**Background**

We run robot cells that pick mixed parts out of trays and set them down in fixtures. The parts vary from narrow bars to housings over 100 mm wide, so a short-stroke gripper means a tool change. We need a pneumatic parallel linkage gripper with two jaws for the end of a small robot arm. We run the cells ourselves and pay for every repair. About 300 a year are needed.

**Goals**

- Jaw stroke of 140 mm, both jaws together, with the jaws staying parallel.
- Grip of 167 N, both jaws together, at 7 bar.
- Hold parts of 1 kg by friction, gripped from outside or inside.
- Full stroke in 0.25 s, 40 cycles a minute.
- Return to the same grip position within 0.1 mm.
- Open position adjustable with hand tools.
- Air seals changed with hand tools, leaving the jaw drive assembled.
- A middle-priced tool: cost counts, but so does a long life.

**Constraints**

- Air at 3 to 7 bar, without oil; no more than 50 cm³ swept per cycle.
- Dry indoor air, -5 to 60 °C.
- No more than 220 mm wide and 220 mm high in any jaw position, tubes apart.
- No more than 1.2 kg.
- Robot adapters: four M5 screws on 48 × 14 mm at the base, or four M5 on 48 × 29 mm at front or back, with two 4 mm dowels 29 mm apart on the centre line.
- Our jaw attachments are up to 60 mm long and take two M4 screws 12 mm apart.
- Air comes by two 4 mm tubes to M5 fittings.
- Open and closed are reported by our stock 24 V magnetic cylinder switches, round, for 4 mm grooves.

## Design

### What the grip asks of the piston

Each jaw travels 70 mm, and both must give 167 N together wherever they meet the part. Closing is the critical direction if the rod takes area from that side of the piston. A 32 mm bore with a 10 mm rod pulls 0.7 × π/4 × (32² − 10²) = 508 N at 7 bar and pushes 563 N. I let the pull close the jaws and the push open them.

The longest attachment puts the load 67 mm above the inner jaw pin. That, not the grip itself, sizes the pins.

### One piston, two levers, four links

Each jaw hangs on two parallel links 74 mm long, which swing from 49° outward to 11° inward. A crosshead on the rod carries two sliding blocks. Each block turns a 29 mm lever on the outer link's pivot. The piston travels 29 × (sin 35° + sin 25°) = 28.9 mm.

The grip is least when shut: 508 × 29 × cos 25° / (74 × cos 11°) = 184 N for both jaws, before friction. Open, it is 249 N.

| Choice | Alternative | Why it loses |
|---|---|---|
| 32 mm bore | 25 mm | 104 N shut |
| | 40 mm | sweeps 70 cm³ a cycle on the same lever |
| Outer links driven | inner links driven | from the same crosshead the lever is only 12 mm long: 75 N |
| Links of 74 mm | 100 mm | 90 + 100 + 34 = 224 mm high |
| | 60 mm | they swing 82°; with the same piston travel, split evenly about level, 144 N shut |
| Lever 35° up, 25° down | 30° each way | 176 N shut, which leaves less for friction |
| Sliding blocks | rack and two toothed sectors | about 5% more grip when shut, but three toothed parts to cut and backlash to control |

Moving the outer pivots outward would lengthen the levers, but each millimetre adds two to the open width, now 198 mm.

### Pins that carry a long finger

The two jaw pins lie 14 mm apart, the outer one 5.5 mm lower. This keeps the distance between the links' lines at 12.7 mm or more over the whole swing. The worst load is an inside grip, wide open: 138 N per jaw, 72.7 mm above the outer pin, over 13.3 mm, gives 754 N in the inner link. With the pins level it would be 138 × 67.2 / 9.15 = 1,010 N.

- **Jaw bushes:** 754 / (6 × 9) = 14 MPa.
- **Inner link at its knee:** bending from the 4.2 mm offset plus compression gives about 23 MPa. Hard-anodised 7075 bears about 80 MPa for a long life, so aluminium is enough there and saves mass.
- **Jaw blade at its lower screw hole:** 138 × 52 / 82 mm³ = 88 MPa on every cycle, about doubled at the hole's edge. The jaws are therefore of steel: C45 bears some 250 MPa.

### Taking torque through the head wall

Each outer link needs up to 281.5 N × 29 mm = 8.2 N m. A 6 mm shaft with two flats, 4.2 mm apart, is pressed through lever and link, so there is no backlash between them. Half the torque goes into each cheek of the link. The pressure at the flats' edges is 1.5 × 4,080 / (2.14² × 5.95) = 225 MPa, so link and lever are of heat-treated 42CrMo4. The press fit's own pressure has still to be added.

Flats cannot run in a bush. The lever therefore has its own 10 mm journals, in flanged polymer bushes. They carry up to 890 N at each pivot, 890 / (10 × 12) = 7.4 MPa. Over both journals the lever is 27.2 mm long, more than the 15.2 mm depth of the cavity, so the head splits into a front and a rear shell that close over the drive.

The inner pivot pin crosses the levers' path. Each lever is bowed beneath it and clears it by 0.9 mm when open.

### Stops, air and signals

An M6 screw above the crosshead sets the open position. In the other direction a urethane bumper meets the bore's floor as the jaws' lips meet. The blades stand 5.5 mm behind the lips, which leaves 11 mm between them for attachments.

If one jaw touches first, the piston's force acts to one side: 563 × 13.7 / 20.5 = 376 N on the guide ring and on the rod bush.

Both ports are on the left. The upper one opens above the piston's seal, and two drillings, plugged with pressed balls, lead the lower one to the floor. The elbow speed controllers throttle the exhaust and point the tubes backward. Switches lie flush in grooves front or back. Their leads run down the grooves and leave at the base.

### Pieces at 300 a year

This volume does not pay for casting or forging tools, so the metal pieces are cut from bar or plate.

| Piece | Material | Process and what it asks |
|---|---|---|
| Cylinder block | 6061-T6 | milled, honed, hard anodised; relief at the floor for the hone |
| Head shells | 6061-T6 | milled, hard anodised; bush seats reamed through the pair |
| Top cover | 6061-T6 | milled, hard anodised |
| Outer links | 42CrMo4 | milled, broached, phosphated |
| Inner links | 7075-T6 | milled, reamed, hard anodised |
| Jaws | C45 | milled, blackened |
| Levers | 42CrMo4 | milled, broached, journals ground; drilled out so that only the arm is broached |
| Sliding blocks | phosphor bronze | milled, reamed |
| Drive shafts, jaw pins | stainless 420 | turned, hardened, ground; flats milled on the shafts |
| Piston rod with crosshead | 42CrMo4 | milled, turned, ground, rod hard chromed |
| Piston, rod cover | 6061-T6 | turned, anodised |
| Label | PET film | cut |

Bought: 17 bushes, O-rings, guide ring, magnet ring, bumper, sealing balls, dowels, circlips, screws, lock nut and washer, speed controllers, switches and, loose in the box, a double check valve.

### Building and repairing it

1. Slide the rod cover onto the rod and screw on the piston. Pin the blocks into the levers and slide them into the crosshead.
2. Lay this drive in the front shell, close the rear shell, and fit the top cover.
3. Lower the head onto the block and bolt it from below.
4. Fit the stop screw and push the piston against it. This sets both levers to the angle at which the drive shafts go in.
5. Slide on the links and press in pins and shafts. Fit the jaws, jaw pins and circlips, then the lock nut, controllers and switches.

For new seals, first open the check valve's hand vent, to let out the air that it holds in the cylinder. Four screws in the base then free the head. One M5 screw frees the piston, and the rod cover then slides off. Levers, links and jaws stay assembled.

### Check against the brief

Three changes asked for below are still open, and the model that follows has none: more grip, and the lean and the rubber of the attachments' gripping faces. The attachments are the buyer's, so the last two need the buyer's word, and the rubber also a trial. All hold up the release, and so does the test of the check valve, which the model lacks too.

| Target | Verdict |
|---|---|
| Stroke 140 mm | met: 140 mm between the lips |
| Jaws parallel | met at nominal play on an outside grip, where the 0.25° toe-in takes up the pivots' 0.06 / 13 = 0.26°, its spread still to be worked out; missed by about 0.5° on an inside grip, where the play adds to the toe-in of the attachments. Their outer gripping faces must lean outward by that 0.5°, to stand upright under load; attachments already in use need recutting |
| Grip 167 N | missed when shut, by estimate: at a friction of 0.1, pivots, pins and blocks take 1,170 of each lever's 6,670 N mm under the longest attachment. Of 184 N about 150 N remain, less the seals' drag. A larger bore (the air limit leaves 13%) and freer bearings must be worked out |
| 1 kg by friction, outside or inside | to be tested at 7 bar, missed at 3 bar: at a friction of 0.2, 0.2 × 150 = 30 N against 10 N at 7 bar, but only 30 × 3/7 = 13 N at 3 bar, too little for a moving arm. The attachments must have rubber faces, to be tested at 3 bar; they wear, and may cost repeatability |
| 0.25 s, 40 cycles a minute | to be tested |
| Repeat within 0.1 mm | to be tested |
| Adjustable opening | met, over the whole piston travel: 4.7 mm of screw still stand out for 4.6 mm of nut and washer |
| Seals by hand tools | met: five screws, once any base adapter is off |
| Air 50 cm³ | met: (804 + 726) mm² × 28.9 mm = 44 cm³ |
| 3 to 7 bar without oil, -5 to 60 °C | to be tested |
| 220 × 220 mm | met: 198 wide when open, 198 high as the links pass upright |
| 1.2 kg | met: 1.06 kg |
| Adapters, attachments, tubes, switches | met: M5 on 48 × 14 and 48 × 29 mm, 4 mm dowel holes 29 mm apart, M4 12 mm apart, M5 ports, 4.2 mm grooves |
| Middle price | not costed; due before release |
| Long life | not shown: bushes, seals and the metal stop need an endurance run |

There is no spring or brake, so by itself the gripper lets go when the air goes, and a part can fall on someone. A double pilot-operated check valve, with a hand vent for the trapped air, therefore comes in the box. It goes into the two tubes, on the arm beside the gripper, and is not in the 1.06 kg. A part can still fall once the trapped air has leaked away; how long it holds has to be tested.

A jaw that meets fixed work alone takes the whole force. The flats then see about 450 MPa, so the work or the arm must be able to give. The buyer has still to say whether they can; if not, the drive shafts must be thicker.

The trade-offs I accept:
- The drive shafts wind up under grip, by an estimated 0.3 mm at each jaw, still to be tested.
- The opening stop is metal on metal and relies on the speed controllers.
- The pivots have no seals, and changing their bushes needs a press.

design.py (build123d, millimetres) builds the pieces and their assembly, and ends with product, the parts list, where each made piece names the folder of its shop programs. Part 1 of 2:

FILE: design.py
"""Pneumatic parallel linkage gripper: bore 32, jaw stroke 140, 3 to 7 bar."""
from math import asin, atan2, copysign, cos, degrees, hypot, pi, radians, sin, sqrt, tan

from build123d import *


LEAD = 0.3  # lead-in of seats and holes
RUN = 0.03  # running and slip clearance, off the shaft or added to the hole
TIGHT = 0.02  # interference of pressed pins
BUSH_TIGHT = 0.05  # oversize of bought bushes, for an H7 seat
TAP_DRILL = {3: 2.5, 4: 3.3, 5: 4.2, 6: 5.0}
PITCH = {2: 0.4, 2.5: 0.45, 3: 0.5, 4: 0.7, 5: 0.8, 6: 1.0}

# Linkage
JAW_STROKE = 140
LINK_L = 74
INNER_X, INNER_Z = 23.5, 90
OUTER_X, OUTER_Z = 37.5, 84.5
PAIR_X, PAIR_Z = OUTER_X - INNER_X, OUTER_Z - INNER_Z
LIP = 9.5  # from the inner jaw pin to the lip that closes on the middle
OPEN = degrees(asin((JAW_STROKE / 2 + LIP - INNER_X) / LINK_L))
SHUT = degrees(asin((LIP - INNER_X) / LINK_L))
SWING = OPEN - SHUT
REACH_X, REACH_Z = LINK_L * sin(radians(OPEN)), LINK_L * cos(radians(OPEN))
LEVER_L, LEVER_UP = 29, 35  # above level when open; it lies nearer level when shut, where the grip is least
LEVER_DOWN = SWING - LEVER_UP
CRANK_X, CRANK_Z = OUTER_X - LEVER_L * cos(radians(LEVER_UP)), OUTER_Z + LEVER_L * sin(radians(LEVER_UP))
STROKE = CRANK_Z - OUTER_Z + LEVER_L * sin(radians(LEVER_DOWN))

# Cylinder block
BLOCK_W, BLOCK_H = 58, 51
BLOCK_D = 46
BORE = 32  # as honed, coated and polished
FLOOR_T, RELIEF_D, RELIEF_W = 3, 32.6, 1.6  # closed foot of the bore, and the hone's run-out
CAP_SEAT, CAP_T = 34, 4  # seat of the rod cover
COVER_Z = BLOCK_H - CAP_T
CAP_PLAY = 0.2  # its end play; the air holds it against the head
SEAL_LEAD, SEAL_LEAD_ANGLE = 0.5, 30  # where a seal enters a bore
MOUNT_X, MOUNT_Z, MOUNT_M = 24, (13, 42), 5
MOUNT_THREAD, MOUNT_DRILL = 8, 10.5
LOCATE_D, LOCATE_DEPTH = 4, 4.5  # for ISO 2338 dowels
BASE_MOUNT_Y = 7  # adapter screws in the base
SLOT_X, SLOT_D, SLOT_MOUTH = 7.7, 4.2, 3.2  # 4 mm C-slot for magnetic switches
SLOT_Y = BLOCK_D / 2 - 2.9
PORT_Z, PORT_M = (19, 43), 5  # M5 air ports
PORT_THREAD, PORT_DRILL = 5, 9.5
DUCT_X, DUCT_D, FEED_Z, FEED_D = -21, 2.5, 4.2, 2  # drillings to the room under the piston
BALL_D, BALL_SEAT, BALL_DEPTH = 3, 2.92, 3.6  # reamed
TIE_X, TIE_Y, TIE_M, TIE_L = 16.5, 16, 4, 35  # screws from the block into the head
TIE_CLEAR, TIE_BORE, TIE_SEAT_Z = 4.5, 7.5, 22.5
CLOCK_X, CLOCK_D, CLOCK_L, CLOCK_IN = 24, 3, 8, 4.5  # dowel that clocks the head

# Head
HEAD_W, HEAD_TOP, TOP_W = 94, 110.5, 45
HEAD_D = 26
SLOPE = 30
NECK_W, NECK_Z, NECK_R, CHEEK_Z = 76, 60.5, 6, 73.5
HEAD_EDGE = 1.5
RAMP_Z = 55.5
RAMP_END = RAMP_Z + (BLOCK_D - HEAD_D) / 2 / tan(radians(SLOPE))
RUNOUT_W, RUNOUT_DEPTH = 6, 5.6
ROOM_DEPTH, ROOM_R, ROOM_GAP = 7.6, 3.2, 1  # room for the drive in each shell
ROOM_X, ROOM_TOP, ROOM_SHELF, CHIMNEY_W = 20.5, 106.3, 94.5, 12
WING_ROOM_W, WING_ROOM_DEPTH = 37, 4.1
TAP_ROOM_D, TAP_ROOM_DEPTH = 5, 9.5  # run-out of the cover screws' threads
PILOT_D, PILOT_H, PILOT_SEAT = 20, 10.5, 13
DOWEL_X, DOWEL_Z, DOWEL_D, DOWEL_L, DOWEL_HOLE, DOWEL_PLAY = 41.5, 95, 4, 12, 7, 0.01
SHELL_SCREWS = [(x * side, z) for x, z in ((32, 98.5), (29, 59.5)) for side in (-1, 1)]  # from the back, across the parting
SHELL_SCREW_L, SHELL_SCREW_SEAT, SHELL_THREAD, SHELL_DRILL = 16, 8.5, 8.7, 10.3
TIE_THREAD, TIE_DRILL = 7.7, 9.5
LABEL_W, LABEL_H, LABEL_T, LABEL_Z = 35, 14.3, 0.3, 82.3

# Top cover and stop
COVER_T, COVER_LEAN = 4, 0.8
BOSS_W, BOSS_H, BOSS_R = 16.5, 6.5, 1.5
BOSS_D = 15
BOSS_TOP = HEAD_TOP + COVER_T + BOSS_H
TOP_SCREW_X, TOP_SCREW_Y, TOP_SCREW_M, TOP_SCREW_L = 17.3, 7.1, 3, 8
TOP_SCREW_CLEAR, TOP_SCREW_SINK = 3.4, 0.4
SINK_D = 2.24  # ISO 10642 head, in diameters
STOP_M, STOP_L = 6, 45
NUT_Z, NUT_AF, NUT_H = 129, 10, 3
SPLIT_ID, SPLIT_OD, SPLIT_T, SPLIT_RISE = 6.1, 11.8, 1.6, 2  # DIN 127 M6

# Links
LINK_W, KNEE_X, KNEE_Z, KNEE_R_OUT, KNEE_R_IN = 9, 4.2, 31, 10, 20
ROOT_EYE, TIP_EYE = 13.5, 10.5
EYE_BLEND = 7.2  # the cutter's radius where an eye meets its leg
ROOT_D, TIP_D = 40, 18  # over the cheeks of each fork
WAIST_FROM, WAIST_TO = 31, 58
FLANGE_T, END_PLAY = 0.5, 0.3  # thrust faces under the cheeks
TONGUE_T = 8.2
ROOT_GAP, ROOT_GAP_END, ROOT_GAP_R = HEAD_D + 2 * FLANGE_T + END_PLAY, 40, 13
TIP_GAP, TIP_GAP_END, TIP_GAP_R = TONGUE_T + 2 * FLANGE_T + END_PLAY, 62, 3.2
FLARE, FLARE_L = 0.5, 1.5  # lead-in at the mouth of each fork
PIN_D, KEY_AF = 6, 4.2
SHAFT_D, SHAFT_AF, KEY_LEAD = PIN_D + TIGHT / 2, KEY_AF + TIGHT, 0.4  # the drive shaft is pressed through link and lever, and has no backlash
KEY_TURN = -10  # of the flats, from the line through the link's two pins
BUSH_D, BUSH_FLANGE, PIVOT_BUSH_L, JAW_BUSH_L = 7, 11, 6, 4.5
JOURNAL_D, DRIVE_BUSH_D, DRIVE_BUSH_L, DRIVE_FLANGE, DRIVE_FLANGE_T = 10, 12, 6, 14, 1
WALL = HEAD_D / 2 - ROOM_DEPTH
CLIP_GROOVE, CLIP_GROOVE_W, CLIP_T = 5.7, 0.9, 0.7  # DIN 471 6 x 0.7
CLIP_Y, JAW_PIN_L = (TIP_D + CLIP_GROOVE_W - CLIP_T) / 2, 22

# Jaw
JAW_TOP, JAW_LIP_Z, JAW_BROW_X, JAW_TIP_X, JAW_EYE_R = 7.2, 3.6, 4.2, 14.6, 5.2
JAW_RELIEF_R, JAW_CORNER_R = 5.7, 3.1
BLADE_IN, BLADE_OUT, BLADE_TOP = -4, 3, 34.3
BLADE_D = 14
BLADE_TOE = 0.25  # degrees that the gripping face leans in: the grip takes up the pivots' play and sets it upright
BLADE_HOLES, BLADE_M = (15, 27), 4  # for attachments
FINGER_L, RATED_GRIP = 60, 167  # longest attachment, and newtons of both jaws together at 7 bar

# Lever, sliding block and crosshead
LEVER_T, LEVER_HUB, LEVER_EYE, LEVER_W, LEVER_BOW, LEVER_BLEND = 13, 13, 8.4, 6.5, 4.5, 3.2
LEVER_R = hypot(LEVER_L / 2, LEVER_BOW)
HUB_L = ROOT_GAP - 0.1  # over both journals, whose ends centre the outer link
HUB_BORE, HUB_BORE_L = PIN_D + 2 * LEAD, (HUB_L - LEVER_T) / 2  # the journals stand clear of the drive shaft, so that only the arm is broached
FORK_GAP, FORK_ROOT = 7.6, 18.5
LEVER_KEY_TURN = OPEN + KEY_TURN - LEVER_UP
CRANK_PIN_D, CRANK_PIN_L = 4, 12
SHOE, SHOE_T, SHOE_EDGE = 7, 7, 0.8
WING_X, WING_H, WING_T, GUIDE_ROOT, GUIDE_R = 17, 17, 7, 4.3, 1.6
POST_W, POST_T, POST_R = 7.4, 11, 0.5

# Piston, rod and rod cover
ROD_D, ROD_CLEAR, ROD_BUSH_D, ROD_BUSH_L = 10, 10.3, 12, 10
ROD_LEAD, ROD_LEAD_L, COLLAR_D, COLLAR_L = 0.5, 1.2, 10.2, 1
PISTON_D, PISTON_T, PISTON_CROWN, PISTON_SOCKET, LAND = 31.5, 13.5, 30.5, 7, 1
PISTON_M, PISTON_SCREW_L, PISTON_CLEAR, ROD_THREAD, ROD_DRILL = 5, 14, 5.5, 11, 14
BAND_ID, BAND_T, BAND_W, BAND_SPLIT, BAND_GROOVE_W = 28.9, 1.5, 4, 1.5, 4.15  # guide ring: only it touches the bore
PISTON_SEAL, ROD_SEAL, CAP_SEAL = (28, 2), (10, 2), (31, 1.5)  # O-rings: bore, cord
SEAL_GROOVE_W, PISTON_GROOVE, PISTON_GROOVE_Z = 2.65, 28.6, 2 * LAND + BAND_GROOVE_W
ROD_GROOVE, ROD_GROOVE_Z, SOCKET_GROOVE_Z = 13.4, 0.95, 9.5
CAP_D, CAP_GROOVE, CAP_GROOVE_W = CAP_SEAT - RUN, 31.6, 2
CAP_GROOVE_Z = (CAP_T - CAP_GROOVE_W) / 2
MAGNET_ID, MAGNET_OD, MAGNET_T, MAGNET_Z = 25, 30.5, 2.5, PISTON_GROOVE_Z + SEAL_GROOVE_W + LAND
BUMPER_ID, BUMPER_OD, BUMPER_T, BUMPER_SEAT = 12, 20, 2, 1
ROD_L = round(CRANK_Z - STROKE - WING_H / 2 - (FLOOR_T + BUMPER_T - BUMPER_SEAT + PISTON_T - PISTON_SOCKET), 1)  # the bumper lands as the jaws shut
ROD_END = -WING_H / 2 - ROD_L
PISTON_Z = CRANK_Z + ROD_END + PISTON_SOCKET - PISTON_T

# Speed controllers, along their axis from the port's face
VALVE_STUD_L, VALVE_BODY, VALVE_BODY_D, VALVE_HEX_TO, VALVE_AF = 3.5, (1.1, 10.3), 9.2, 14.3, 7
VALVE_NOSE, NEEDLE_D = 15.2, 2.5
KNOB, KNOB_D, VALVE_NUT_D, VALVE_NUT_T = (21.6, 26), 4.8, 6.3, 2  # knob and nut without their fine knurls
ELBOW_D, ELBOW_L, FERRULE_L, TUBE_D = 8.4, 14, 4, 4
GASKET_D, GASKET_T, GASKET_GAP = 8, 0.6, 0.5
RELEASE_D, RELEASE_NECK, RELEASE_L = 8, 5.6, 2.4
ELBOW_AT = sum(VALVE_BODY) / 2
ELBOW_DROP, VALVE_NUT_AT = (23, 27), (19.6, 17.5)

# Optional magnetic switches, flush in the rear slots
SWITCH_L, SWITCH_Z, SWITCH_RIB, LEAD_D = 20, (5, 31), BLOCK_D / 2 - SLOT_Y, 2.6
GRUB_M, GRUB_Z = 2, 17.5

ON_FLOOR = (Align.CENTER, Align.CENTER, Align.MIN)
HANGING = (Align.CENTER, Align.CENTER, Align.MAX)


def facing(at, out):
    """The place of a hole's mouth; out points away from the metal."""
    return Location(Plane(origin=at, z_dir=out))


def sunk(places, d, depth, lead=LEAD):
    """Holes with a lead-in."""
    with Locations(*places):
        Cylinder(d / 2, depth, align=HANGING, mode=Mode.SUBTRACT)
        if lead:
            Cone(d / 2, d / 2 + lead, lead, align=HANGING, mode=Mode.SUBTRACT)


def tapped(places, m, thread, drill):
    """Blind tapped holes: the thread at its major diameter, and the tap drill below it."""
    sunk(places, m, thread, 0.2)
    sunk(places, TAP_DRILL[m], drill, 0)
    with Locations(*places), Locations((0, 0, -drill)):
        Cone(0, TAP_DRILL[m] / 2, 0.3 * TAP_DRILL[m], align=HANGING, mode=Mode.SUBTRACT)


def corners(sketch, *spots):
    """The vertices of a sketch that lie nearest to these spots."""
    return [sketch.vertices().sort_by_distance((*spot, 0))[0] for spot in spots]


def both_sides(half):
    return [*half, *[(-x, z) for x, z in reversed(half)]]


def key_section(turn=0.0, d=PIN_D, af=KEY_AF):
    """The drive shaft's section: round, with two flats."""
    with BuildSketch(mode=Mode.PRIVATE) as section:
        Circle(d / 2)
        Rectangle(af, 2 * d, rotation=-turn, mode=Mode.INTERSECT)
    return section.sketch


def end_faces(part):
    """The foremost and the hindmost face."""
    faces = part.faces().filter_by(Plane.XZ).sort_by(Axis.Y)
    return faces[0], faces[-1]


def key_hole(part, turn):
    """The drive shaft's seat along y, with a lead-in at both mouths."""
    extrude(Plane.XZ * key_section(turn), amount=ROOT_D, both=True, mode=Mode.SUBTRACT)
    chamfer([edge for face in end_faces(part) for edge in face.inner_wires()[0].edges()], LEAD)


def turned(points):
    """A solid of revolution about z through (diameter, z) points."""
    with BuildPart() as part:
        with BuildSketch(Plane.XZ):
            Polygon(*[(d / 2, z) for d, z in points], align=None)
        revolve(axis=Axis.Z)
    return part.part


def make_cylinder_block():
    left = -BLOCK_W / 2
    with BuildPart() as block:
        with BuildSketch():
            Rectangle(BLOCK_W, BLOCK_D)
            with GridLocations(2 * SLOT_X, 2 * SLOT_Y, 2, 2):
                Circle(SLOT_D / 2, mode=Mode.SUBTRACT)
            with GridLocations(2 * SLOT_X, BLOCK_D, 2, 2):
                Rectangle(SLOT_MOUTH, BLOCK_D - 2 * SLOT_Y, mode=Mode.SUBTRACT)
        extrude(amount=BLOCK_H)
        # Bore and seat of the rod cover, each with a lead-in for its seal
        for d, mouth, floor in ((CAP_SEAT, BLOCK_H, COVER_Z - CAP_PLAY), (BORE, COVER_Z - CAP_PLAY, FLOOR_T)):
            with Locations((0, 0, mouth)):
                Cylinder(d / 2, mouth - floor, align=HANGING, mode=Mode.SUBTRACT)
                Cone(d / 2, d / 2 + SEAL_LEAD, SEAL_LEAD / tan(radians(SEAL_LEAD_ANGLE)), align=HANGING, mode=Mode.SUBTRACT)
        with Locations((0, 0, FLOOR_T)):
            Cylinder(RELIEF_D / 2, RELIEF_W, align=ON_FLOOR, mode=Mode.SUBTRACT)
        # Mounting faces: M5 threads and dowel holes
        for side in (-1, 1):
            y = side * BLOCK_D / 2
            tapped([facing((x, y, z), (0, side, 0)) for x in (-MOUNT_X, MOUNT_X) for z in MOUNT_Z], MOUNT_M, MOUNT_THREAD, MOUNT_DRILL)
            sunk([facing((0, y, z), (0, side, 0)) for z in MOUNT_Z], LOCATE_D, LOCATE_DEPTH)
        tapped([facing((x, y, 0), (0, 0, -1)) for x in (-MOUNT_X, MOUNT_X) for y in (-BASE_MOUNT_Y, BASE_MOUNT_Y)], MOUNT_M, MOUNT_THREAD, MOUNT_DRILL)
        # Air ports and their drillings
        tapped([facing((left, 0, z), (-1, 0, 0)) for z in PORT_Z], PORT_M, PORT_THREAD, PORT_DRILL)
        sunk([facing((left, 0, z), (-1, 0, 0)) for z in (FEED_Z, PORT_Z[1])], FEED_D, BLOCK_W / 2, 0)
        sunk([facing((DUCT_X, 0, 0), (0, 0, -1))], DUCT_D, PORT_Z[0], 0)
        sunk([facing((DUCT_X, 0, 0), (0, 0, -1)), facing((left, 0, FEED_Z), (-1, 0, 0))], BALL_SEAT, BALL_DEPTH)
        # Screws and dowel to the head
        ties = [(x, y) for x in (-TIE_X, TIE_X) for y in (-TIE_Y, TIE_Y)]
        sunk([facing((x, y, 0), (0, 0, -1)) for x, y in ties], TIE_BORE, TIE_SEAT_Z)
        sunk([facing((x, y, BLOCK_H), (0, 0, 1)) for x, y in ties], TIE_CLEAR, BLOCK_H)
        sunk([facing((CLOCK_X, 0, BLOCK_H), (0, 0, 1))], CLOCK_D - TIGHT, CLOCK_IN + 0.5)
    return block.part


def head_outline():
    rise = tan(radians(SLOPE))
    throat = (NECK_W / 2, CHEEK_Z - (HEAD_W - NECK_W) / 2 * rise)
    half = [(BLOCK_W / 2, BLOCK_H), (NECK_W / 2, NECK_Z), throat, (HEAD_W / 2, CHEEK_Z),
            (HEAD_W / 2, HEAD_TOP - (HEAD_W - TOP_W) / 2 * rise), (TOP_W / 2, HEAD_TOP)]
    with BuildSketch(mode=Mode.PRIVATE) as outline:
        Polygon(*both_sides(half), align=None)
        fillet(corners(outline, *both_sides([throat])), NECK_R)
    return outline.sketch


def head_room():
    """What crosshead and levers sweep, with a gap all round."""
    c, s = cos(radians(LEVER_DOWN)), sin(radians(LEVER_DOWN))
    bow_x, bow_z = OUTER_X - LEVER_L / 2 * c - LEVER_BOW * s, OUTER_Z - LEVER_L / 2 * s + LEVER_BOW * c
    bow_r, hub_r = LEVER_R + LEVER_W / 2 + ROOM_GAP, (DRIVE_FLANGE + ROOM_GAP) / 2
    floor, neck = bow_z - bow_r, CHIMNEY_W / 2
    half = [(bow_x, floor), (OUTER_X, OUTER_Z), (OUTER_X, OUTER_Z + hub_r), (INNER_X + 3, ROOM_SHELF),
            (ROOM_X, ROOM_TOP), (neck, ROOM_TOP), (neck, HEAD_TOP + 2 * ROOM_R)]
    with BuildSketch(mode=Mode.PRIVATE) as room:
        with Locations((bow_x, bow_z), (-bow_x, bow_z)):
            Circle(bow_r)
        with Locations((0, OUTER_Z)):
            Rectangle(HEAD_W, HEAD_W, align=(Align.CENTER, Align.MIN), mode=Mode.SUBTRACT)
        Polygon(*both_sides(half), align=None)
        with Locations((OUTER_X, OUTER_Z), (-OUTER_X, OUTER_Z)):
            Circle(hub_r)
        fillet(corners(room, *both_sides([(ROOM_X, ROOM_TOP)])), ROOM_R)
    return room.sketch


def clock_notch(side):
    """The two shells close round the clocking dowel, and leave it free along x."""
    with BuildSketch(mode=Mode.PRIVATE) as notch:
        with Locations((side * CLOCK_X, BLOCK_H)):
            SlotOverall(2 * CLOCK_IN + 3, CLOCK_D + 2, rotation=90)
    return notch.sketch


def head_half():
    """What both shells of the head share; the parting lies on y = 0."""
    with BuildPart(mode=Mode.PRIVATE) as shell:
        with BuildSketch(Plane.XZ):
            add(head_outline())
        extrude(amount=BLOCK_D / 2)
        with BuildSketch(Plane.YZ):
            Polygon((-BLOCK_D / 2, RAMP_Z), (-HEAD_D / 2, RAMP_END), (-HEAD_D / 2, HEAD_TOP), (-BLOCK_D / 2, HEAD_TOP), align=None)
        extrude(amount=HEAD_W, both=True, mode=Mode.SUBTRACT)
        with BuildSketch(Plane.XY.offset(NECK_Z)):
            with Locations((HEAD_W / 2, -HEAD_D / 2), (-HEAD_W / 2, -HEAD_D / 2)):
                RegularPolygon(HEAD_EDGE, 4)
        extrude(amount=HEAD_TOP, mode=Mode.SUBTRACT)
        # Run-outs of the switch slots
        with Locations((SLOT_X, -BLOCK_D / 2, BLOCK_H), (-SLOT_X, -BLOCK_D / 2, BLOCK_H)):
            Box(RUNOUT_W, 2 * RUNOUT_DEPTH, RAMP_END - BLOCK_H, align=ON_FLOOR, mode=Mode.SUBTRACT)
        # Room for the drive
        with BuildSketch(Plane.XZ):
            add(head_room())
        extrude(amount=ROOM_DEPTH, mode=Mode.SUBTRACT)
        with Locations((0, 0, HEAD_TOP)):
            Box(WING_ROOM_W, 2 * WING_ROOM_DEPTH, 2 * (HEAD_TOP - CRANK_Z), mode=Mode.SUBTRACT)
        sunk([facing((x, 0, ROOM_TOP - TAP_ROOM_D / 2), (0, 1, 0)) for x in (-TOP_SCREW_X, TOP_SCREW_X)], TAP_ROOM_D, TAP_ROOM_DEPTH, 0)
        # Bush seats: the drive bushes go in from inside, the pivot bushes from outside
        sunk([facing((x, -ROOM_DEPTH, OUTER_Z), (0, 1, 0)) for x in (-OUTER_X, OUTER_X)], DRIVE_BUSH_D, WALL)
        sunk([facing((x, -HEAD_D / 2, INNER_Z), (0, -1, 0)) for x in (-INNER_X, INNER_X)], BUSH_D, WALL)
        # Foot: half the seat of the rod cover's pilot, notches for the clocking dowel, threads
        sunk([facing((0, 0, BLOCK_H), (0, 0, -1))], PILOT_D, PILOT_SEAT)
        with BuildSketch(Plane.XZ):
            add([clock_notch(side) for side in (-1, 1)])
        extrude(amount=(CLOCK_D + RUN) / 2, mode=Mode.SUBTRACT)
        tapped([facing((x, -TIE_Y, BLOCK_H), (0, 0, -1)) for x in (-TIE_X, TIE_X)], TIE_M, TIE_THREAD, TIE_DRILL)
        sunk([facing((x, -TOP_SCREW_Y, HEAD_TOP), (0, 0, 1)) for x in (-TOP_SCREW_X, TOP_SCREW_X)], TOP_SCREW_M, HEAD_TOP - ROOM_TOP + TAP_ROOM_D / 2, 0.2)
    return shell.part


def make_front_shell():
    """Its dowel holes and threads are blind, and leave the face clean."""
    with BuildPart() as shell:
        add(head_half())
        sunk([facing((x, 0, DOWEL_Z), (0, 1, 0)) for x in (-DOWEL_X, DOWEL_X)], DOWEL_D - TIGHT, DOWEL_HOLE)
        tapped([facing((x, 0, z), (0, 1, 0)) for x, z in SHELL_SCREWS], TIE_M, SHELL_THREAD, SHELL_DRILL)
    return shell.part


def make_rear_shell():
    """It slips over the dowels, and four sunk screws draw it onto the front shell"""
    with BuildPart() as shell:
        add(head_half())
        sunk([facing((x, 0, DOWEL_Z), (0, 1, 0)) for x in (-DOWEL_X, DOWEL_X)], DOWEL_D + DOWEL_PLAY, HEAD_D / 2)
        with Locations(*[facing((x, -BLOCK_D / 2, z), (0, -1, 0)) for x, z in SHELL_SCREWS]):
            CounterBoreHole(TIE_CLEAR / 2, TIE_BORE / 2, BLOCK_D / 2 - SHELL_SCREW_SEAT, BLOCK_D / 2)
    return shell.part


def make_top_cover():
    with BuildPart() as cover:
        with BuildSketch(Plane.XZ):
            Polygon(*both_sides([(TOP_W / 2, 0), (TOP_W / 2 - COVER_LEAN, COVER_T)]), align=None)
        extrude(amount=HEAD_D / 2, both=True)
        with BuildSketch(Plane.XY.offset(COVER_T)):
            RectangleRounded(BOSS_W, BOSS_D, BOSS_R)
        extrude(amount=BOSS_H)
        sunk([Pos(0, 0, COVER_T + BOSS_H)], STOP_M, COVER_T + BOSS_H)
        with Locations((0, 0, COVER_T)), GridLocations(2 * TOP_SCREW_X, 2 * TOP_SCREW_Y, 2, 2):
            CounterSinkHole(TOP_SCREW_CLEAR / 2, SINK_D * TOP_SCREW_M / 2 + TOP_SCREW_SINK, COVER_T, 90)
    return cover.part


def link_outline():
    """The bent side view of a link: z from the body pivot to the jaw pin, the knee toward +x."""
    w = LINK_W / 2
    low, high = atan2(KNEE_X, KNEE_Z), atan2(KNEE_X, LINK_L - KNEE_Z)
    mitre, lean = w / cos((low + high) / 2), (low - high) / 2
    knee = [(KNEE_X + k * mitre * cos(lean), KNEE_Z - k * mitre * sin(lean)) for k in (1, -1)]
    root = [(k * w * cos(low), -k * w * sin(low)) for k in (1, -1)]
    tip = [(k * w * cos(high), LINK_L + k * w * sin(high)) for k in (1, -1)]
    with BuildSketch(mode=Mode.PRIVATE) as outline:
        Polygon(root[0], knee[0], tip[0], tip[1], knee[1], root[1], align=None)
        fillet(corners(outline, knee[0]), KNEE_R_OUT)
        fillet(corners(outline, knee[1]), KNEE_R_IN)
        Circle(ROOT_EYE / 2)
        with Locations((0, LINK_L)):
            Circle(TIP_EYE / 2)
        up, down = sqrt(ROOT_EYE**2 / 4 - w**2), sqrt(TIP_EYE**2 / 4 - w**2)
        necks = [(x + up * sin(low), z + up * cos(low)) for x, z in root] + [(x + down * sin(high), z - down * cos(high)) for x, z in tip]
        fillet(corners(outline, *necks), EYE_BLEND)
    return outline.sketch


def fork_gap(gap, root, radius, tip):
    """The gap of a fork, from its rounded root out past its tips, which flare."""
    out = copysign(FLARE_L, tip - root)
    half = [(gap / 2, root), (gap / 2, tip - out), (gap / 2 + 2 * FLARE, tip + out), (gap / 2 + 2 * FLARE, tip + copysign(gap, out))]
    with BuildSketch(mode=Mode.PRIVATE) as fork:
        Polygon(*both_sides(half), align=None)
        fillet(corners(fork, *both_sides(half[:1])), radius)
    return fork.sketch


def root_gap():
    return fork_gap(ROOT_GAP, ROOT_GAP_END, ROOT_GAP_R, -ROOT_EYE / 2)


def tip_gap():
    return fork_gap(TIP_GAP, TIP_GAP_END, TIP_GAP_R, LINK_L + TIP_EYE / 2)


def link_plan():
    """A link seen on its edge: a wide fork over the head, a waist, and a narrow fork for the jaw."""
    start, end = -ROOT_EYE, LINK_L + TIP_EYE
    middle = ((ROOT_D + TIP_D) / 4, (WAIST_FROM + WAIST_TO) / 2)
    with BuildSketch(mode=Mode.PRIVATE) as plan:
        with BuildLine():
            Polyline((0, start), (ROOT_D / 2, start), (ROOT_D / 2, WAIST_FROM))
            TangentArc((ROOT_D / 2, WAIST_FROM), middle, tangent=(0, 1))
            TangentArc((TIP_D / 2, WAIST_TO), middle, tangent=(0, -1))
            Polyline((TIP_D / 2, WAIST_TO), (TIP_D / 2, end), (0, end))
            mirror(about=Plane.YZ)
        make_face()
        add([root_gap(), tip_gap()], mode=Mode.SUBTRACT)
    return plan.sketch


def link_blank():
    with BuildPart(mode=Mode.PRIVATE) as link:
        with BuildSketch(Plane.XZ):
            add(link_outline())
        extrude(amount=ROOT_D, both=True)
        with BuildSketch(Plane.YZ):
            add(link_plan())
        extrude(amount=ROOT_D, both=True, mode=Mode.INTERSECT)
        sunk([facing((0, side * TIP_D / 2, LINK_L), (0, side, 0)) for side in (-1, 1)], PIN_D - TIGHT, TIP_D / 2)
    return link.part


def make_inner_link():
    with BuildPart() as link:
        add(link_blank())
        sunk([facing((0, side * ROOT_D / 2, 0), (0, side, 0)) for side in (-1, 1)], PIN_D - TIGHT, ROOT_D / 2)
    return link.part


def make_outer_link():
    """It carries the whole torque on the shaft's flats, and so is of steel."""
    with BuildPart() as link:
        add(link_blank())
        key_hole(link, KEY_TURN)
    return link.part


def jaw_outline():
    """The jaw's side view round its inner pin; +x is outward."""
    span, bearing = hypot(LIP, JAW_LIP_Z), atan2(JAW_LIP_Z, -LIP)
    touch = bearing + pi / 2 - asin(JAW_EYE_R / span)
    tip_z = JAW_TOP - (JAW_TIP_X - JAW_BROW_X) * tan(radians(SLOPE))
    toe = (BLADE_TOP - JAW_TOP) * tan(radians(BLADE_TOE))
    with BuildSketch(mode=Mode.PRIVATE) as outline:
        Polygon((-LIP, JAW_LIP_Z), (JAW_EYE_R * cos(touch), JAW_EYE_R * sin(touch)), (0, -JAW_EYE_R), (PAIR_X, -JAW_EYE_R),
                (JAW_TIP_X + JAW_EYE_R / 2, PAIR_Z + JAW_EYE_R / 2), (JAW_TIP_X, tip_z), (JAW_BROW_X, JAW_TOP),
                (BLADE_OUT, JAW_TOP), (BLADE_OUT, BLADE_TOP), (BLADE_IN - toe, BLADE_TOP), (BLADE_IN, JAW_TOP), (-LIP, JAW_TOP), align=None)
        with Locations((0, 0), (PAIR_X, PAIR_Z)):
            Circle(JAW_EYE_R)
        fillet(corners(outline, (PAIR_X - JAW_EYE_R, -JAW_EYE_R), (JAW_TIP_X + 1, 0)), JAW_CORNER_R)
    return outline.sketch


def jaw_relief():
    """Where the cheeks of both links swing."""
    with BuildSketch(mode=Mode.PRIVATE) as relief:
        Polygon((0, 0), (-LIP, -LIP), (PAIR_X, -2 * LIP), (1.5 * PAIR_X, 1.5 * PAIR_Z), align=None)
        offset(amount=JAW_RELIEF_R)
    return relief.sketch


def make_jaw():
    with BuildPart() as jaw:
        with BuildSketch(Plane.XZ):
            add(jaw_outline())
        extrude(amount=TIP_D / 2, both=True)
        for side in (-1, 1):
            with BuildSketch(Plane.XZ.offset(side * TONGUE_T / 2)):
                add(jaw_relief())
            extrude(amount=side * TIP_D, mode=Mode.SUBTRACT)
            with Locations((0, side * (BLADE_D + TIP_D) / 2, JAW_TOP)):
                Box(2 * LIP, TIP_D, BLADE_TOP, align=ON_FLOOR, mode=Mode.SUBTRACT)
            sunk([facing((x, side * TONGUE_T / 2, z), (0, side, 0)) for x, z in ((0, 0), (PAIR_X, PAIR_Z))], BUSH_D, TONGUE_T / 2)
        face = Pos(BLADE_IN, 0, JAW_TOP) * Rot(0, -BLADE_TOE, 0)
        sunk([face * facing((0, 0, z - JAW_TOP), (-1, 0, 0)) for z in BLADE_HOLES], BLADE_M, LIP, 0.2)
    return jaw.part


def lever_outline():
    """The lever points to -x and is cranked down, to pass under the inner pivot pin."""
    centre = (-LEVER_L / 2, LEVER_BOW)
    with BuildSketch(mode=Mode.PRIVATE) as outline:
        with Locations(centre):
            Circle(LEVER_R + LEVER_W / 2)
            Circle(LEVER_R - LEVER_W / 2, mode=Mode.SUBTRACT)
        with Locations((centre[0], 0)):
            Rectangle(2 * LEVER_L, LEVER_L, align=(Align.CENTER, Align.MIN), mode=Mode.SUBTRACT)
        Circle(LEVER_HUB / 2)
        with Locations((-LEVER_L, 0)):
            Circle(LEVER_EYE / 2)
        necks = [(1, -LEVER_HUB / 2), (-LEVER_HUB / 2, -3), (-LEVER_L + LEVER_EYE / 2, -1), (-LEVER_L - 2, -LEVER_EYE / 2)]
        fillet(corners(outline, *necks), LEVER_BLEND)
    return outline.sketch


def make_lever():
    """One piece with its two journals, so that the head's bushes hold it in line for the drive shaft."""
    with BuildPart() as lever:
        with BuildSketch(Plane.XZ):
            add(lever_outline())
        extrude(amount=LEVER_T / 2, both=True)
        with BuildSketch(Plane.XZ):
            Circle(JOURNAL_D / 2)
        extrude(amount=HUB_L / 2, both=True)
        chamfer([face.edge() for face in end_faces(lever)], LEAD)
        extrude(Plane.XZ * key_section(LEVER_KEY_TURN), amount=HUB_L, both=True, mode=Mode.SUBTRACT)
        # The drill's point is the lead-in of the shaft's seat
        mouths = [facing((0, side * HUB_L / 2, 0), (0, side, 0)) for side in (-1, 1)]
        sunk(mouths, HUB_BORE, HUB_BORE_L)
        with Locations(*mouths), Locations((0, 0, -HUB_BORE_L)):
            Cone(0, HUB_BORE / 2, 0.3 * HUB_BORE, align=HANGING, mode=Mode.SUBTRACT)
        with Locations((-FORK_ROOT, 0, 0)):
            Box(LEVER_L, FORK_GAP, 2 * LEVER_L, align=(Align.MAX, Align.CENTER, Align.CENTER), mode=Mode.SUBTRACT)
        sunk([facing((-LEVER_L, side * LEVER_T / 2, 0), (0, side, 0)) for side in (-1, 1)], CRANK_PIN_D - TIGHT, LEVER_T / 2)
    return lever.part


def block_outline():
    with BuildSketch(mode=Mode.PRIVATE) as outline:
        Rectangle(SHOE, SHOE - RUN)
        chamfer(outline.vertices(), SHOE_EDGE)
    return outline.sketch


def make_sliding_block():
    with BuildPart() as shoe:
        with BuildSketch(Plane.XZ):
            add(block_outline())
        extrude(amount=SHOE_T / 2, both=True)
        sunk([facing((0, side * SHOE_T / 2, 0), (0, side, 0)) for side in (-1, 1)], CRANK_PIN_D + RUN, SHOE_T / 2)
    return shoe.part


def crosshead_outline(guide=SHOE):
    with BuildSketch(mode=Mode.PRIVATE) as outline:
        RectangleRounded(2 * WING_X, WING_H, 1)
        with Locations((GUIDE_ROOT + WING_X / 2, 0), (-GUIDE_ROOT - WING_X / 2, 0)):
            RectangleRounded(WING_X, guide, GUIDE_R, mode=Mode.SUBTRACT)
        chamfer(corners(outline, *both_sides([(WING_X, guide / 2), (WING_X, -guide / 2)])), LEAD)
    return outline.sketch


def make_piston_rod():
    """A T: the rod is one piece with the crosshead, by which it is held while the piston is screwed on or off."""
    r, shoulder = (ROD_D - RUN) / 2, -WING_H / 2
    with BuildPart() as rod:
        with BuildSketch(Plane.XZ):
            add(crosshead_outline())
        extrude(amount=POST_T / 2, both=True)
        with BuildSketch():
            with GridLocations(POST_W + WING_X, WING_T + POST_T, 2, 2):
                RectangleRounded(WING_X, POST_T, POST_R)
        extrude(amount=WING_H, both=True, mode=Mode.SUBTRACT)
        # The rod has a long lead-in for the seals, and a collar where the grinding ends
        with BuildSketch(Plane.XZ):
            Polygon((0, ROD_END), (r - ROD_LEAD, ROD_END), (r, ROD_END + ROD_LEAD_L), (r, shoulder - COLLAR_L),
                    (COLLAR_D / 2, shoulder - COLLAR_L), (COLLAR_D / 2, shoulder), (0, shoulder), align=None)
        revolve(axis=Axis.Z)
        tapped([facing((0, 0, ROD_END), (0, 0, -1))], PISTON_M, ROD_THREAD, ROD_DRILL)
    return rod.part


def make_drive_shaft():
    with BuildPart() as shaft:
        extrude(key_section(0, SHAFT_D, SHAFT_AF), amount=ROOT_D / 2, both=True)
        chamfer([edge for end in shaft.faces().filter_by(Plane.XY) for edge in end.edges()], KEY_LEAD)
    return shaft.part


def make_jaw_pin():
    with BuildPart() as pin:
        Cylinder(PIN_D / 2, JAW_PIN_L)
        chamfer(pin.edges().filter_by(GeomType.CIRCLE), LEAD)
        with BuildSketch(Plane.XY.offset(TIP_D / 2), Plane.XY.offset(-TIP_D / 2 - CLIP_GROOVE_W)):
            Circle(PIN_D)
            Circle(CLIP_GROOVE / 2, mode=Mode.SUBTRACT)
        extrude(amount=CLIP_GROOVE_W, mode=Mode.SUBTRACT)
    return pin.part


def groove(z, width, root, rim):
    """A ring groove between two diameters."""
    with BuildSketch(Plane.XY.offset(z), mode=Mode.PRIVATE) as ring:
        Circle(max(root, rim) / 2)
        Circle(min(root, rim) / 2, mode=Mode.SUBTRACT)
    extrude(ring.sketch, amount=width, mode=Mode.SUBTRACT)


def make_piston():
    with BuildPart() as piston:
        Cylinder(PISTON_D / 2, MAGNET_Z, align=ON_FLOOR)
        Cylinder(PISTON_CROWN / 2, PISTON_T, align=ON_FLOOR)
        rims = piston.edges().filter_by(GeomType.CIRCLE).sort_by(Axis.Z)
        chamfer([rims[0], rims[-1]], LEAD)
        groove(LAND, BAND_GROOVE_W, BAND_ID, BORE)
        groove(PISTON_GROOVE_Z, SEAL_GROOVE_W, PISTON_GROOVE, BORE)
        groove(MAGNET_Z, SEAL_GROOVE_W, MAGNET_ID, BORE)
        sunk([Pos(0, 0, PISTON_T)], ROD_D, PISTON_SOCKET)
        groove(SOCKET_GROOVE_Z, SEAL_GROOVE_W, ROD_GROOVE, ROD_D - 1)
        sunk([facing((0, 0, 0), (0, 0, -1))], BUMPER_OD, BUMPER_SEAT, 0)
        sunk([facing((0, 0, BUMPER_SEAT), (0, 0, -1))], PISTON_CLEAR, PISTON_T, (SINK_D * PISTON_M - PISTON_CLEAR) / 2)
    return piston.part


def make_rod_cover():
    with BuildPart() as cover:
        Cylinder(CAP_D / 2, CAP_T, align=ON_FLOOR)
        Cylinder((PILOT_D - 2 * RUN) / 2, CAP_T + PILOT_H, align=ON_FLOOR)
        rims = cover.edges().filter_by(GeomType.CIRCLE).sort_by(Axis.Z)
        chamfer([rims[0], rims[-1]], LEAD)
        groove(CAP_GROOVE_Z, CAP_GROOVE_W, CAP_GROOVE, CAP_SEAT)
        sunk([Pos(0, 0, CAP_T + PILOT_H)], ROD_CLEAR, CAP_T + PILOT_H, 0)
        sunk([Pos(0, 0, CAP_T + PILOT_H)], ROD_BUSH_D, ROD_BUSH_L)
        groove(ROD_GROOVE_Z, SEAL_GROOVE_W, ROD_GROOVE, ROD_D)
    return cover.part


def make_label():
    with BuildPart() as label:
        with BuildSketch():
            SlotOverall(LABEL_W, LABEL_H)
        extrude(amount=LABEL_T)
    return label.part


# Bought parts


def make_ring(bore, outside, length):
    with BuildPart() as ring:
        with BuildSketch():
            Circle(outside / 2)
            Circle(bore / 2, mode=Mode.SUBTRACT)
        extrude(amount=length)
    return ring.part


def make_guide_ring():
    """Split, to spring over the piston's land."""
    with BuildPart() as ring:
        add(make_ring(BAND_ID, BAND_ID + 2 * BAND_T, BAND_W))
        Box(BAND_SPLIT, BORE, BAND_W, align=(Align.CENTER, Align.MIN, Align.MIN), mode=Mode.SUBTRACT)
    return ring.part


def make_flanged_bush(length, shaft=PIN_D, seat=BUSH_D, flange=BUSH_FLANGE, flange_t=FLANGE_T):
    """The flange lies on z = 0 and is the thrust washer; the body points to -z."""
    with BuildPart() as bush:
        Cylinder(flange / 2, flange_t, align=ON_FLOOR)
        Cylinder((seat + BUSH_TIGHT) / 2, length - flange_t, align=HANGING)
        Hole((shaft + RUN) / 2)
    return bush.part


def make_o_ring(bore, cord):
    with BuildPart() as ring:
        Torus((bore + cord) / 2, cord / 2)
    return ring.part


def make_dowel(d, length):
    with BuildPart() as dowel:
        Cylinder(d / 2, length, align=ON_FLOOR)
        chamfer(dowel.edges().filter_by(GeomType.CIRCLE), min(0.1 * d, 0.4))
    return dowel.part


def make_ball():
    with BuildPart() as ball:
        Sphere(BALL_D / 2)
    return ball.part


def hex_socket(z, af, depth):
    with BuildSketch(Plane.XY.offset(z), mode=Mode.PRIVATE) as socket:
        RegularPolygon(af / 2, 6, major_radius=False)
    extrude(socket.sketch, amount=-depth, mode=Mode.SUBTRACT)


def make_cap_screw(m, length, head, af):
    with BuildPart() as screw:
        Cylinder(m / 2, length, align=HANGING)
        Cylinder(head / 2, m, align=ON_FLOOR)
        rims = screw.edges().filter_by(GeomType.CIRCLE).sort_by(Axis.Z)
        chamfer([rims[0], rims[-1]], 0.1 * m)
        hex_socket(m, af, 0.55 * m)
    return screw.part


def make_sunk_screw(m, length, af):
    with BuildPart() as screw:
        Cylinder(m / 2, length, align=HANGING)
        chamfer(screw.edges().sort_by(Axis.Z)[0], 0.1 * m)
        Cone(m / 2, SINK_D * m / 2, (SINK_D - 1) * m / 2, align=HANGING)
        hex_socket(0, af, 0.44 * m)
    return screw.part


def make_set_screw(m, length):
    with BuildPart() as screw:
        Cylinder(m / 2, length, align=HANGING)
        chamfer(screw.edges().sort_by(Axis.Z)[0], 0.12 * m)
        hex_socket(0, m / 2, min(0.39 * length, 0.6 * m))
    return screw.part


def make_lock_nut():
    across = NUT_AF / cos(pi / 6)
    with BuildPart() as nut:
        with BuildSketch():
            RegularPolygon(across / 2, 6)
        extrude(amount=NUT_H)
        add(turned([(STOP_M, 0), (NUT_AF, 0), (across + 0.1, 0.6), (across + 0.1, NUT_H - 0.6), (NUT_AF, NUT_H), (STOP_M, NUT_H)]), mode=Mode.INTERSECT)
    return nut.part


def make_spring_washer():
    """One open turn, standing free."""
    mean = (SPLIT_ID + SPLIT_OD) / 4
    with BuildPart() as washer:
        with BuildLine() as coil:
            Helix(SPLIT_RISE / 0.96, SPLIT_RISE, mean, center=(0, 0, SPLIT_T / 2))
        with BuildSketch(Plane.XZ):
            with Locations((mean, SPLIT_T / 2)):
                Rectangle((SPLIT_OD - SPLIT_ID) / 2, SPLIT_T)
        sweep(path=coil.line, is_frenet=True)
    return washer.part


def make_pin_circlip():
    """DIN 471 6 x 0.7, with its lugs toward +x."""
    with BuildPart() as clip:
        with BuildSketch():
            with Locations((-0.35, 0)):
                Circle(4.05)
            with Locations((3.9, 1.6), (3.9, -1.6)):
                Circle(1.35)
                Circle(0.58, mode=Mode.SUBTRACT)
            Circle(CLIP_GROOVE / 2, mode=Mode.SUBTRACT)
            Rectangle(PIN_D, 0.7, align=(Align.MIN, Align.CENTER), mode=Mode.SUBTRACT)
        extrude(amount=CLIP_T)
    return clip.part


def make_valve_stud():
    """The speed controller's hollow stud: M5 into the port, a gasket collar, the hexagon."""
    with BuildPart() as stud:
        add(turned([(0, -VALVE_STUD_L), (PORT_M, -VALVE_STUD_L), (PORT_M, GASKET_GAP), (GASKET_D, GASKET_GAP), (GASKET_D, VALVE_BODY[0]), (PORT_M, VALVE_BODY[0]),
                    (PORT_M, VALVE_HEX_TO), (VALVE_AF - 0.5, VALVE_HEX_TO), (VALVE_AF - 2.5, VALVE_NOSE), (0, VALVE_NOSE)]))
        with BuildSketch(Plane.XY.offset(VALVE_BODY[1])):
            RegularPolygon(VALVE_AF / 2, 6, major_radius=False)
        extrude(amount=VALVE_HEX_TO - VALVE_BODY[1])
        Hole(NEEDLE_D / 2)
        with Locations(facing((0, 0, ELBOW_AT), (0, 1, 0))):
            Cylinder(FEED_D / 2, VALVE_BODY_D, mode=Mode.SUBTRACT)
    return stud.part


def make_valve_body():
    """The swivel elbow with its push-in socket for 4 mm tube, which points to +y."""
    with BuildPart() as body:
        with Locations((0, 0, VALVE_BODY[0])):
            Cylinder(VALVE_BODY_D / 2, VALVE_BODY[1] - VALVE_BODY[0], align=ON_FLOOR)
        chamfer(body.edges().filter_by(GeomType.CIRCLE), LEAD)
        with Locations(facing((0, 0, ELBOW_AT), (0, 1, 0))):
            Cylinder(ELBOW_D / 2, ELBOW_L - FERRULE_L, align=ON_FLOOR)
            Cylinder(FEED_D / 2, ELBOW_L, align=ON_FLOOR, mode=Mode.SUBTRACT)
        with Locations(facing((0, ELBOW_L - FERRULE_L, ELBOW_AT), (0, 1, 0))):
            Cylinder(RELEASE_NECK / 2, FERRULE_L + RELEASE_L, align=ON_FLOOR)
        with Locations(facing((0, ELBOW_L + RELEASE_L, ELBOW_AT), (0, 1, 0))):
            Cylinder(RELEASE_D / 2, RELEASE_L / 2, align=HANGING)
        sunk([facing((0, ELBOW_L + RELEASE_L, ELBOW_AT), (0, 1, 0))], TUBE_D, ELBOW_L + RELEASE_L - VALVE_BODY_D / 2)
        Hole(PORT_M / 2)
    return body.part


def make_valve_needle():
    with BuildPart() as needle:
        add(turned([(0, ELBOW_AT), (0.6, ELBOW_AT), (NEEDLE_D, ELBOW_AT + 3), (NEEDLE_D, KNOB[0]), (0, KNOB[0])]))
        with Locations((0, 0, KNOB[0])):
            Cylinder(KNOB_D / 2, KNOB[1] - KNOB[0], align=ON_FLOOR)
        chamfer(needle.edges().sort_by(Axis.Z)[-1], LEAD)
    return needle.part


def make_switch():
    """Round magnetic switch for a 4 mm C-slot: its screw bears on the slot's floor and lifts it against the lips. The lead leaves toward -z."""
    with BuildPart() as switch:
        Cylinder(SLOT_D / 2 - 0.02, SWITCH_L, align=ON_FLOOR)
        Box(SLOT_MOUTH - 0.3, SWITCH_RIB, SWITCH_L, align=(Align.CENTER, Align.MIN, Align.MIN))
        sunk([facing((0, SWITCH_RIB, GRUB_Z), (0, 1, 0))], GRUB_M, SWITCH_RIB + SLOT_D, 0)
    return switch.part

if __name__ == "__main__":
    RIGHT, LEFT = Location(), Rot(0, 0, 180)
    SIDES = (RIGHT, LEFT)
    FRONT, BACK = Rot(90, 0, 0), Rot(-90, 0, 0)  # turn a piece's z to -y and to +y
    FACES = (FRONT, BACK)
    inner, outer = Pos(INNER_X, 0, INNER_Z), Pos(OUTER_X, 0, OUTER_Z)
    inner_tip, outer_tip = (Pos(REACH_X, 0, REACH_Z) * pivot for pivot in (inner, outer))
    keyed = outer * Rot(0, OPEN + KEY_TURN, 0)
    crank = Pos(CRANK_X, 0, CRANK_Z)
    ports = [Pos(-BLOCK_W / 2, 0, z) * Rot(0, -90, 0) for z in PORT_Z]
    elbows = [port * Rot(0, 0, drop) for port, drop in zip(ports, ELBOW_DROP)]
    switches = [(-SLOT_X, SWITCH_Z[0]), (SLOT_X, SWITCH_Z[1])]
    lugs = {(RIGHT, inner_tip): -15, (RIGHT, outer_tip): -115, (LEFT, inner_tip): 115, (LEFT, outer_tip): 80}
    stop_top = CRANK_Z + WING_H / 2 + STOP_L

    inner_link, outer_link, jaw, lever = make_inner_link(), make_outer_link(), make_jaw(), make_lever()
    shoe, shaft, jaw_pin = make_sliding_block(), make_drive_shaft(), make_jaw_pin()
    drive_bush = make_flanged_bush(DRIVE_BUSH_L, JOURNAL_D, DRIVE_BUSH_D, DRIVE_FLANGE, DRIVE_FLANGE_T)
    pivot_bush, jaw_bush = make_flanged_bush(PIVOT_BUSH_L), make_flanged_bush(JAW_BUSH_L)
    pivot_pin, crank_pin, shell_dowel = make_dowel(PIN_D, ROOT_D), make_dowel(CRANK_PIN_D, CRANK_PIN_L), make_dowel(DOWEL_D, DOWEL_L)
    tie_screw, shell_screw = (make_cap_screw(TIE_M, length, 7, 3) for length in (TIE_L, SHELL_SCREW_L))
    top_screw, switch_screw = make_sunk_screw(TOP_SCREW_M, TOP_SCREW_L, 2), make_set_screw(GRUB_M, 4)
    circlip, ball, rod_seal, switch = make_pin_circlip(), make_ball(), make_o_ring(*ROD_SEAL), make_switch()
    valve_stud, valve_body, needle, valve_nut = make_valve_stud(), make_valve_body(), make_valve_needle(), make_ring(NEEDLE_D, VALVE_NUT_D, VALVE_NUT_T)
    gasket, ferrule = make_ring(PORT_M, GASKET_D, GASKET_T), make_ring(RELEASE_NECK, ELBOW_D, FERRULE_L)

    assembly = Compound(children=[
        Location() * make_cylinder_block(),  # Cylinder block-1
        Location() * make_front_shell(),  # Front head shell-1
        Rot(0, 0, 180) * make_rear_shell(),  # Rear head shell-1
        Pos(0, 0, HEAD_TOP) * make_top_cover(),  # Top cover-1
        Pos(0, -HEAD_D / 2, LABEL_Z) * FRONT * make_label(),  # Label-1
        *[side * Pos(DOWEL_X, DOWEL_L / 2, DOWEL_Z) * FRONT * shell_dowel for side in SIDES],  # Shell dowel
        *[Pos(x, SHELL_SCREW_SEAT, z) * BACK * shell_screw for x, z in SHELL_SCREWS],  # Shell screw
        Pos(CLOCK_X, 0, BLOCK_H - CLOCK_IN) * make_dowel(CLOCK_D, CLOCK_L),  # Clocking dowel-1
        *[Pos(x, y, TIE_SEAT_Z) * Rot(180, 0, 0) * tie_screw for y in (-TIE_Y, TIE_Y) for x in (-TIE_X, TIE_X)],  # Head screw
        *[Pos(x, y, HEAD_TOP + COVER_T - TOP_SCREW_SINK) * top_screw for y in (-TOP_SCREW_Y, TOP_SCREW_Y) for x in (-TOP_SCREW_X, TOP_SCREW_X)],  # Cover screw
        Pos(0, 0, stop_top) * make_set_screw(STOP_M, STOP_L),  # Stop screw-1
        Pos(0, 0, BOSS_TOP) * Rot(0, 0, 35) * make_spring_washer(),  # Spring washer-1
        Pos(0, 0, NUT_Z) * make_lock_nut(),  # Lock nut-1
        Pos(0, 0, COVER_Z) * make_rod_cover(),  # Rod cover-1
        Pos(0, 0, BLOCK_H + PILOT_H - ROD_BUSH_L) * make_ring(ROD_D + TIGHT, ROD_BUSH_D + BUSH_TIGHT, ROD_BUSH_L),  # Rod bush-1
        *[Pos(0, 0, z + SEAL_GROOVE_W / 2) * rod_seal for z in (COVER_Z + ROD_GROOVE_Z, PISTON_Z + SOCKET_GROOVE_Z)],  # Rod seal
        Pos(0, 0, COVER_Z + CAP_T / 2) * make_o_ring(*CAP_SEAL),  # Cover seal-1
        *[Pos(at) * ball for at in ((DUCT_X, 0, BALL_DEPTH / 2), (BALL_DEPTH / 2 - BLOCK_W / 2, 0, FEED_Z))],  # Sealing ball
        Pos(0, 0, PISTON_Z) * make_piston(),  # Piston-1
        Pos(0, 0, PISTON_Z + BUMPER_SEAT - BUMPER_T) * make_ring(BUMPER_ID, BUMPER_OD, BUMPER_T),  # Bumper-1
        Pos(0, 0, PISTON_Z + LAND + (BAND_GROOVE_W - BAND_W) / 2) * make_guide_ring(),  # Guide ring-1
        Pos(0, 0, PISTON_Z + PISTON_GROOVE_Z + SEAL_GROOVE_W / 2) * make_o_ring(*PISTON_SEAL),  # Piston seal-1
        Pos(0, 0, PISTON_Z + MAGNET_Z) * make_ring(MAGNET_ID, MAGNET_OD, MAGNET_T),  # Magnet ring-1
        Pos(0, 0, PISTON_Z + BUMPER_SEAT) * Rot(180, 0, 0) * make_sunk_screw(PISTON_M, PISTON_SCREW_L, 3),  # Piston screw with thread lock-1
        Pos(0, 0, CRANK_Z) * make_piston_rod(),  # Piston rod-1
        *[side * crank * shoe for side in SIDES],  # Sliding block
        *[side * crank * Pos(0, CRANK_PIN_L / 2, 0) * FRONT * crank_pin for side in SIDES],  # Lever pin
        *[side * outer * Rot(0, LEVER_UP, 0) * lever for side in SIDES],  # Lever
        *[side * keyed * FRONT * shaft for side in SIDES],  # Drive shaft
        *[side * outer * face * Pos(0, 0, ROOM_DEPTH) * Rot(180, 0, 0) * drive_bush for side in SIDES for face in FACES],  # Drive bush
        *[side * inner * face * Pos(0, 0, HEAD_D / 2) * pivot_bush for side in SIDES for face in FACES],  # Pivot bush
        *[side * inner * Pos(0, ROOT_D / 2, 0) * FRONT * pivot_pin for side in SIDES],  # Pivot pin
        *[side * inner * Rot(0, OPEN, 0) * inner_link for side in SIDES],  # Inner link
        *[side * outer * Rot(0, OPEN, 0) * outer_link for side in SIDES],  # Outer link
        *[side * inner_tip * jaw for side in SIDES],  # Jaw
        *[side * tip * face * Pos(0, 0, TONGUE_T / 2) * jaw_bush for side, tip in lugs for face in FACES],  # Jaw bush
        *[side * tip * FRONT * jaw_pin for side, tip in lugs],  # Jaw pin
        *[Pos((side * tip).position) * face * Pos(0, 0, CLIP_Y) * Rot(0, 0, turn) * circlip for (side, tip), turn in lugs.items() for face in FACES],  # Pin circlip
        *[port * Pos(0, 0, (GASKET_GAP - GASKET_T) / 2) * gasket for port in ports],  # Port gasket
        *[elbow * valve_stud for elbow in elbows],  # Speed controller stud
        *[elbow * valve_body for elbow in elbows],  # Speed controller elbow
        *[elbow * Pos(0, ELBOW_L, ELBOW_AT) * FRONT * ferrule for elbow in elbows],  # Speed controller ferrule
        *[port * needle for port in ports],  # Speed controller needle
        *[port * Pos(0, 0, at) * valve_nut for port, at in zip(ports, VALVE_NUT_AT)],  # Speed controller nut
        *[Pos(x, SLOT_Y, z) * switch for x, z in switches],  # Magnetic switch
        *[Pos(x, BLOCK_D / 2 - 0.9, z + GRUB_Z) * BACK * switch_screw for x, z in switches],  # Switch clamp screw
    ])

    def copies(name, *numbers):
        return [f"{name}-{n}" for n in numbers]

    def made(folder, material, finish):
        return {"folder": folder, "material": material, "finish": finish}

    def bought(name, finish, material, **more):
        return {"bought": name, "finish": finish, "material": material, **more}

    def thread(male, m, start, end):
        return {"male": male, "d": m, "pitch": PITCH[m], "from": start, "to": end}

    def put(names, way, travel):
        return {"put": names, "from": way, "travel": travel}

    def drawing(datums, *features):
        return {"general": "ISO 2768-mK", "datums": datums, "features": list(features)}

    def fit(at, size, **more):
        return {"at": at, "size": size, **more}

    def level(at, within):
        return {"at": at, "place": within}

    UP, DOWN, FORE, AFT = [0, 0, 1], [0, 0, -1], [0, -1, 0], [0, 1, 0]
    HARD_COAT = "#3c3f3a anodised aluminium"
    VALVE = "elbow speed controller M5, meter-out, for 4 mm tube"
    HANDS = (("right", 1, 1), ("left", 2, -1))  # name, copy number, sign of x
    leg, arm = radians(OPEN) + atan2(KNEE_X, KNEE_Z), radians(OPEN) - atan2(KNEE_X, LINK_L - KNEE_Z)  # a link below and above its knee
    push, pull = (round(0.7 * pi / 4 * area) for area in (BORE**2, BORE**2 - ROD_D**2))  # at 7 bar
    grip, spread = (round(force / 2 * (OUTER_X - CRANK_X) / REACH_Z) for force in (pull, push))  # on each jaw, wide open, where they are greatest
    crank_slide = LEVER_L * (1 - cos(radians(LEVER_UP)))
    nut_gap = NUT_Z - BOSS_TOP - SPLIT_T - SPLIT_RISE

    product = {
        "name": "Pneumatic parallel linkage gripper",
        "yearly": 300,
        "part_of": "robot arm",
        "stands": False,
        "mounted": ["Cylinder block-1"],
        "pieces": {
            "Cylinder block": made("cylinder_block", "aluminium 6061-T6", HARD_COAT),
            "Front head shell": made("front_shell", "aluminium 6061-T6", HARD_COAT),
            "Rear head shell": made("rear_shell", "aluminium 6061-T6", HARD_COAT),
            "Top cover": {**made("top_cover", "aluminium 6061-T6", HARD_COAT), "threads": [thread(False, STOP_M, [0, 0, 0], [0, 0, COVER_T + BOSS_H])]},
            "Inner link": made("inner_link", "aluminium 7075-T6", HARD_COAT),
            "Outer link": made("outer_link", "alloy steel 42CrMo4", "#3c3f3a phosphated steel"),
            "Jaw": made("jaw", "steel C45", "blackened steel"),
            "Lever": made("lever", "alloy steel 42CrMo4", "blackened steel"),
            "Sliding block": made("sliding_block", "phosphor bronze", "bronze"),
            "Drive shaft": made("drive_shaft", "stainless steel 420", "stainless steel"),
            "Jaw pin": made("jaw_pin", "stainless steel 420", "stainless steel"),
            "Piston rod": made("piston_rod", "alloy steel 42CrMo4", "chrome"),
            "Piston": made("piston", "aluminium 6061-T6", "anodised aluminium"),
            "Rod cover": made("rod_cover", "aluminium 6061-T6", "anodised aluminium"),
            "Label": made("label", "PET", "#2c3f94 plastic"),
            "Shell dowel": {"bought": f"ISO2338 {DOWEL_D}x{DOWEL_L}"},
            "Clocking dowel": {"bought": f"ISO2338 {CLOCK_D}x{CLOCK_L}"},
            "Lever pin": bought(f"hardened and ground dowel pin ISO 8734 {CRANK_PIN_D} x {CRANK_PIN_L}", "steel", "bearing steel 100Cr6"),
            "Pivot pin": bought(f"hardened and ground dowel pin {PIN_D} m6 x {ROOT_D}, stainless, to the sizes of DIN 6325", "stainless steel", "stainless steel 420"),
            # Head, shell, cover and piston screws go in with medium thread lock; torques: head and shell 2.4, cover 1, piston 3 N m.
            "Head screw": {"bought": f"ISO4762 M{TIE_M}x{TIE_L}"},
            "Shell screw": {"bought": f"ISO4762 M{TIE_M}x{SHELL_SCREW_L}"},
            "Cover screw": {"bought": f"ISO10642 M{TOP_SCREW_M}x{TOP_SCREW_L}", "finish": "zinc steel"},
            "Piston screw with thread lock": {"bought": f"ISO10642 M{PISTON_M}x{PISTON_SCREW_L}"},
            "Stop screw": {"bought": f"ISO4026 M{STOP_M}x{STOP_L}", "finish": "zinc steel"},
            "Lock nut": {"bought": f"ISO4035 M{STOP_M}", "finish": "zinc steel"},
            "Spring washer": bought("spring lock washer DIN 127 M6", "zinc steel", "spring steel"),
            "Pin circlip": bought("circlip DIN 471 6 x 0.7", "steel", "stainless spring steel 301", flexible=True),
            "Sealing ball": {"bought": f"BALL {BALL_D}"},
            "Rod bush": bought(f"PTFE-lined plain bush {ROD_D} x {ROD_BUSH_D} x {ROD_BUSH_L}", "bronze", "phosphor bronze"),
            "Guide ring": bought(f"split POM piston guide ring {BORE} x {BAND_ID} x {BAND_W}", "white plastic", "acetal (POM)", flexible=True),
            "Drive bush": bought(f"flanged polymer plain bush {JOURNAL_D} x {DRIVE_BUSH_D} x {DRIVE_BUSH_L}, flange {DRIVE_FLANGE}", "dark grey plastic", "PA6-GF30"),
            "Pivot bush": bought(f"flanged polymer plain bush {PIN_D} x {BUSH_D} x {PIVOT_BUSH_L}, flange {BUSH_FLANGE}", "dark grey plastic", "PA6-GF30"),
            "Jaw bush": bought(f"flanged polymer plain bush {PIN_D} x {BUSH_D} x {JAW_BUSH_L}, flange {BUSH_FLANGE}", "dark grey plastic", "PA6-GF30"),
            **{name: bought(f"ORING {bore}x{cord}", "black rubber", "rubber NBR")
               for name, (bore, cord) in (("Piston seal", PISTON_SEAL), ("Rod seal", ROD_SEAL), ("Cover seal", CAP_SEAL))},
            "Magnet ring": bought(f"split rubber-bonded ring magnet {MAGNET_ID} x {MAGNET_OD} x {MAGNET_T}", "brown rubber", "rubber NBR", grams=2.2),
            "Bumper": bought("urethane bumper ring 12 x 20 x 2", "#c8a040 rubber", "TPU"),
            "Port gasket": bought("flat gasket for M5 fittings, 5 x 8 x 0.6", "black rubber", "rubber NBR"),
            "Speed controller stud": bought(VALVE, "nickel", "brass C360", threads=[
                thread(True, PORT_M, [0, 0, 0], [0, 0, -VALVE_STUD_L]), thread(False, NEEDLE_D, [0, 0, VALVE_BODY[1]], [0, 0, VALVE_NOSE])]),
            "Speed controller elbow": bought(VALVE, "black plastic", "PBT-GF30"),
            "Speed controller ferrule": bought(VALVE, "nickel", "brass C360"),
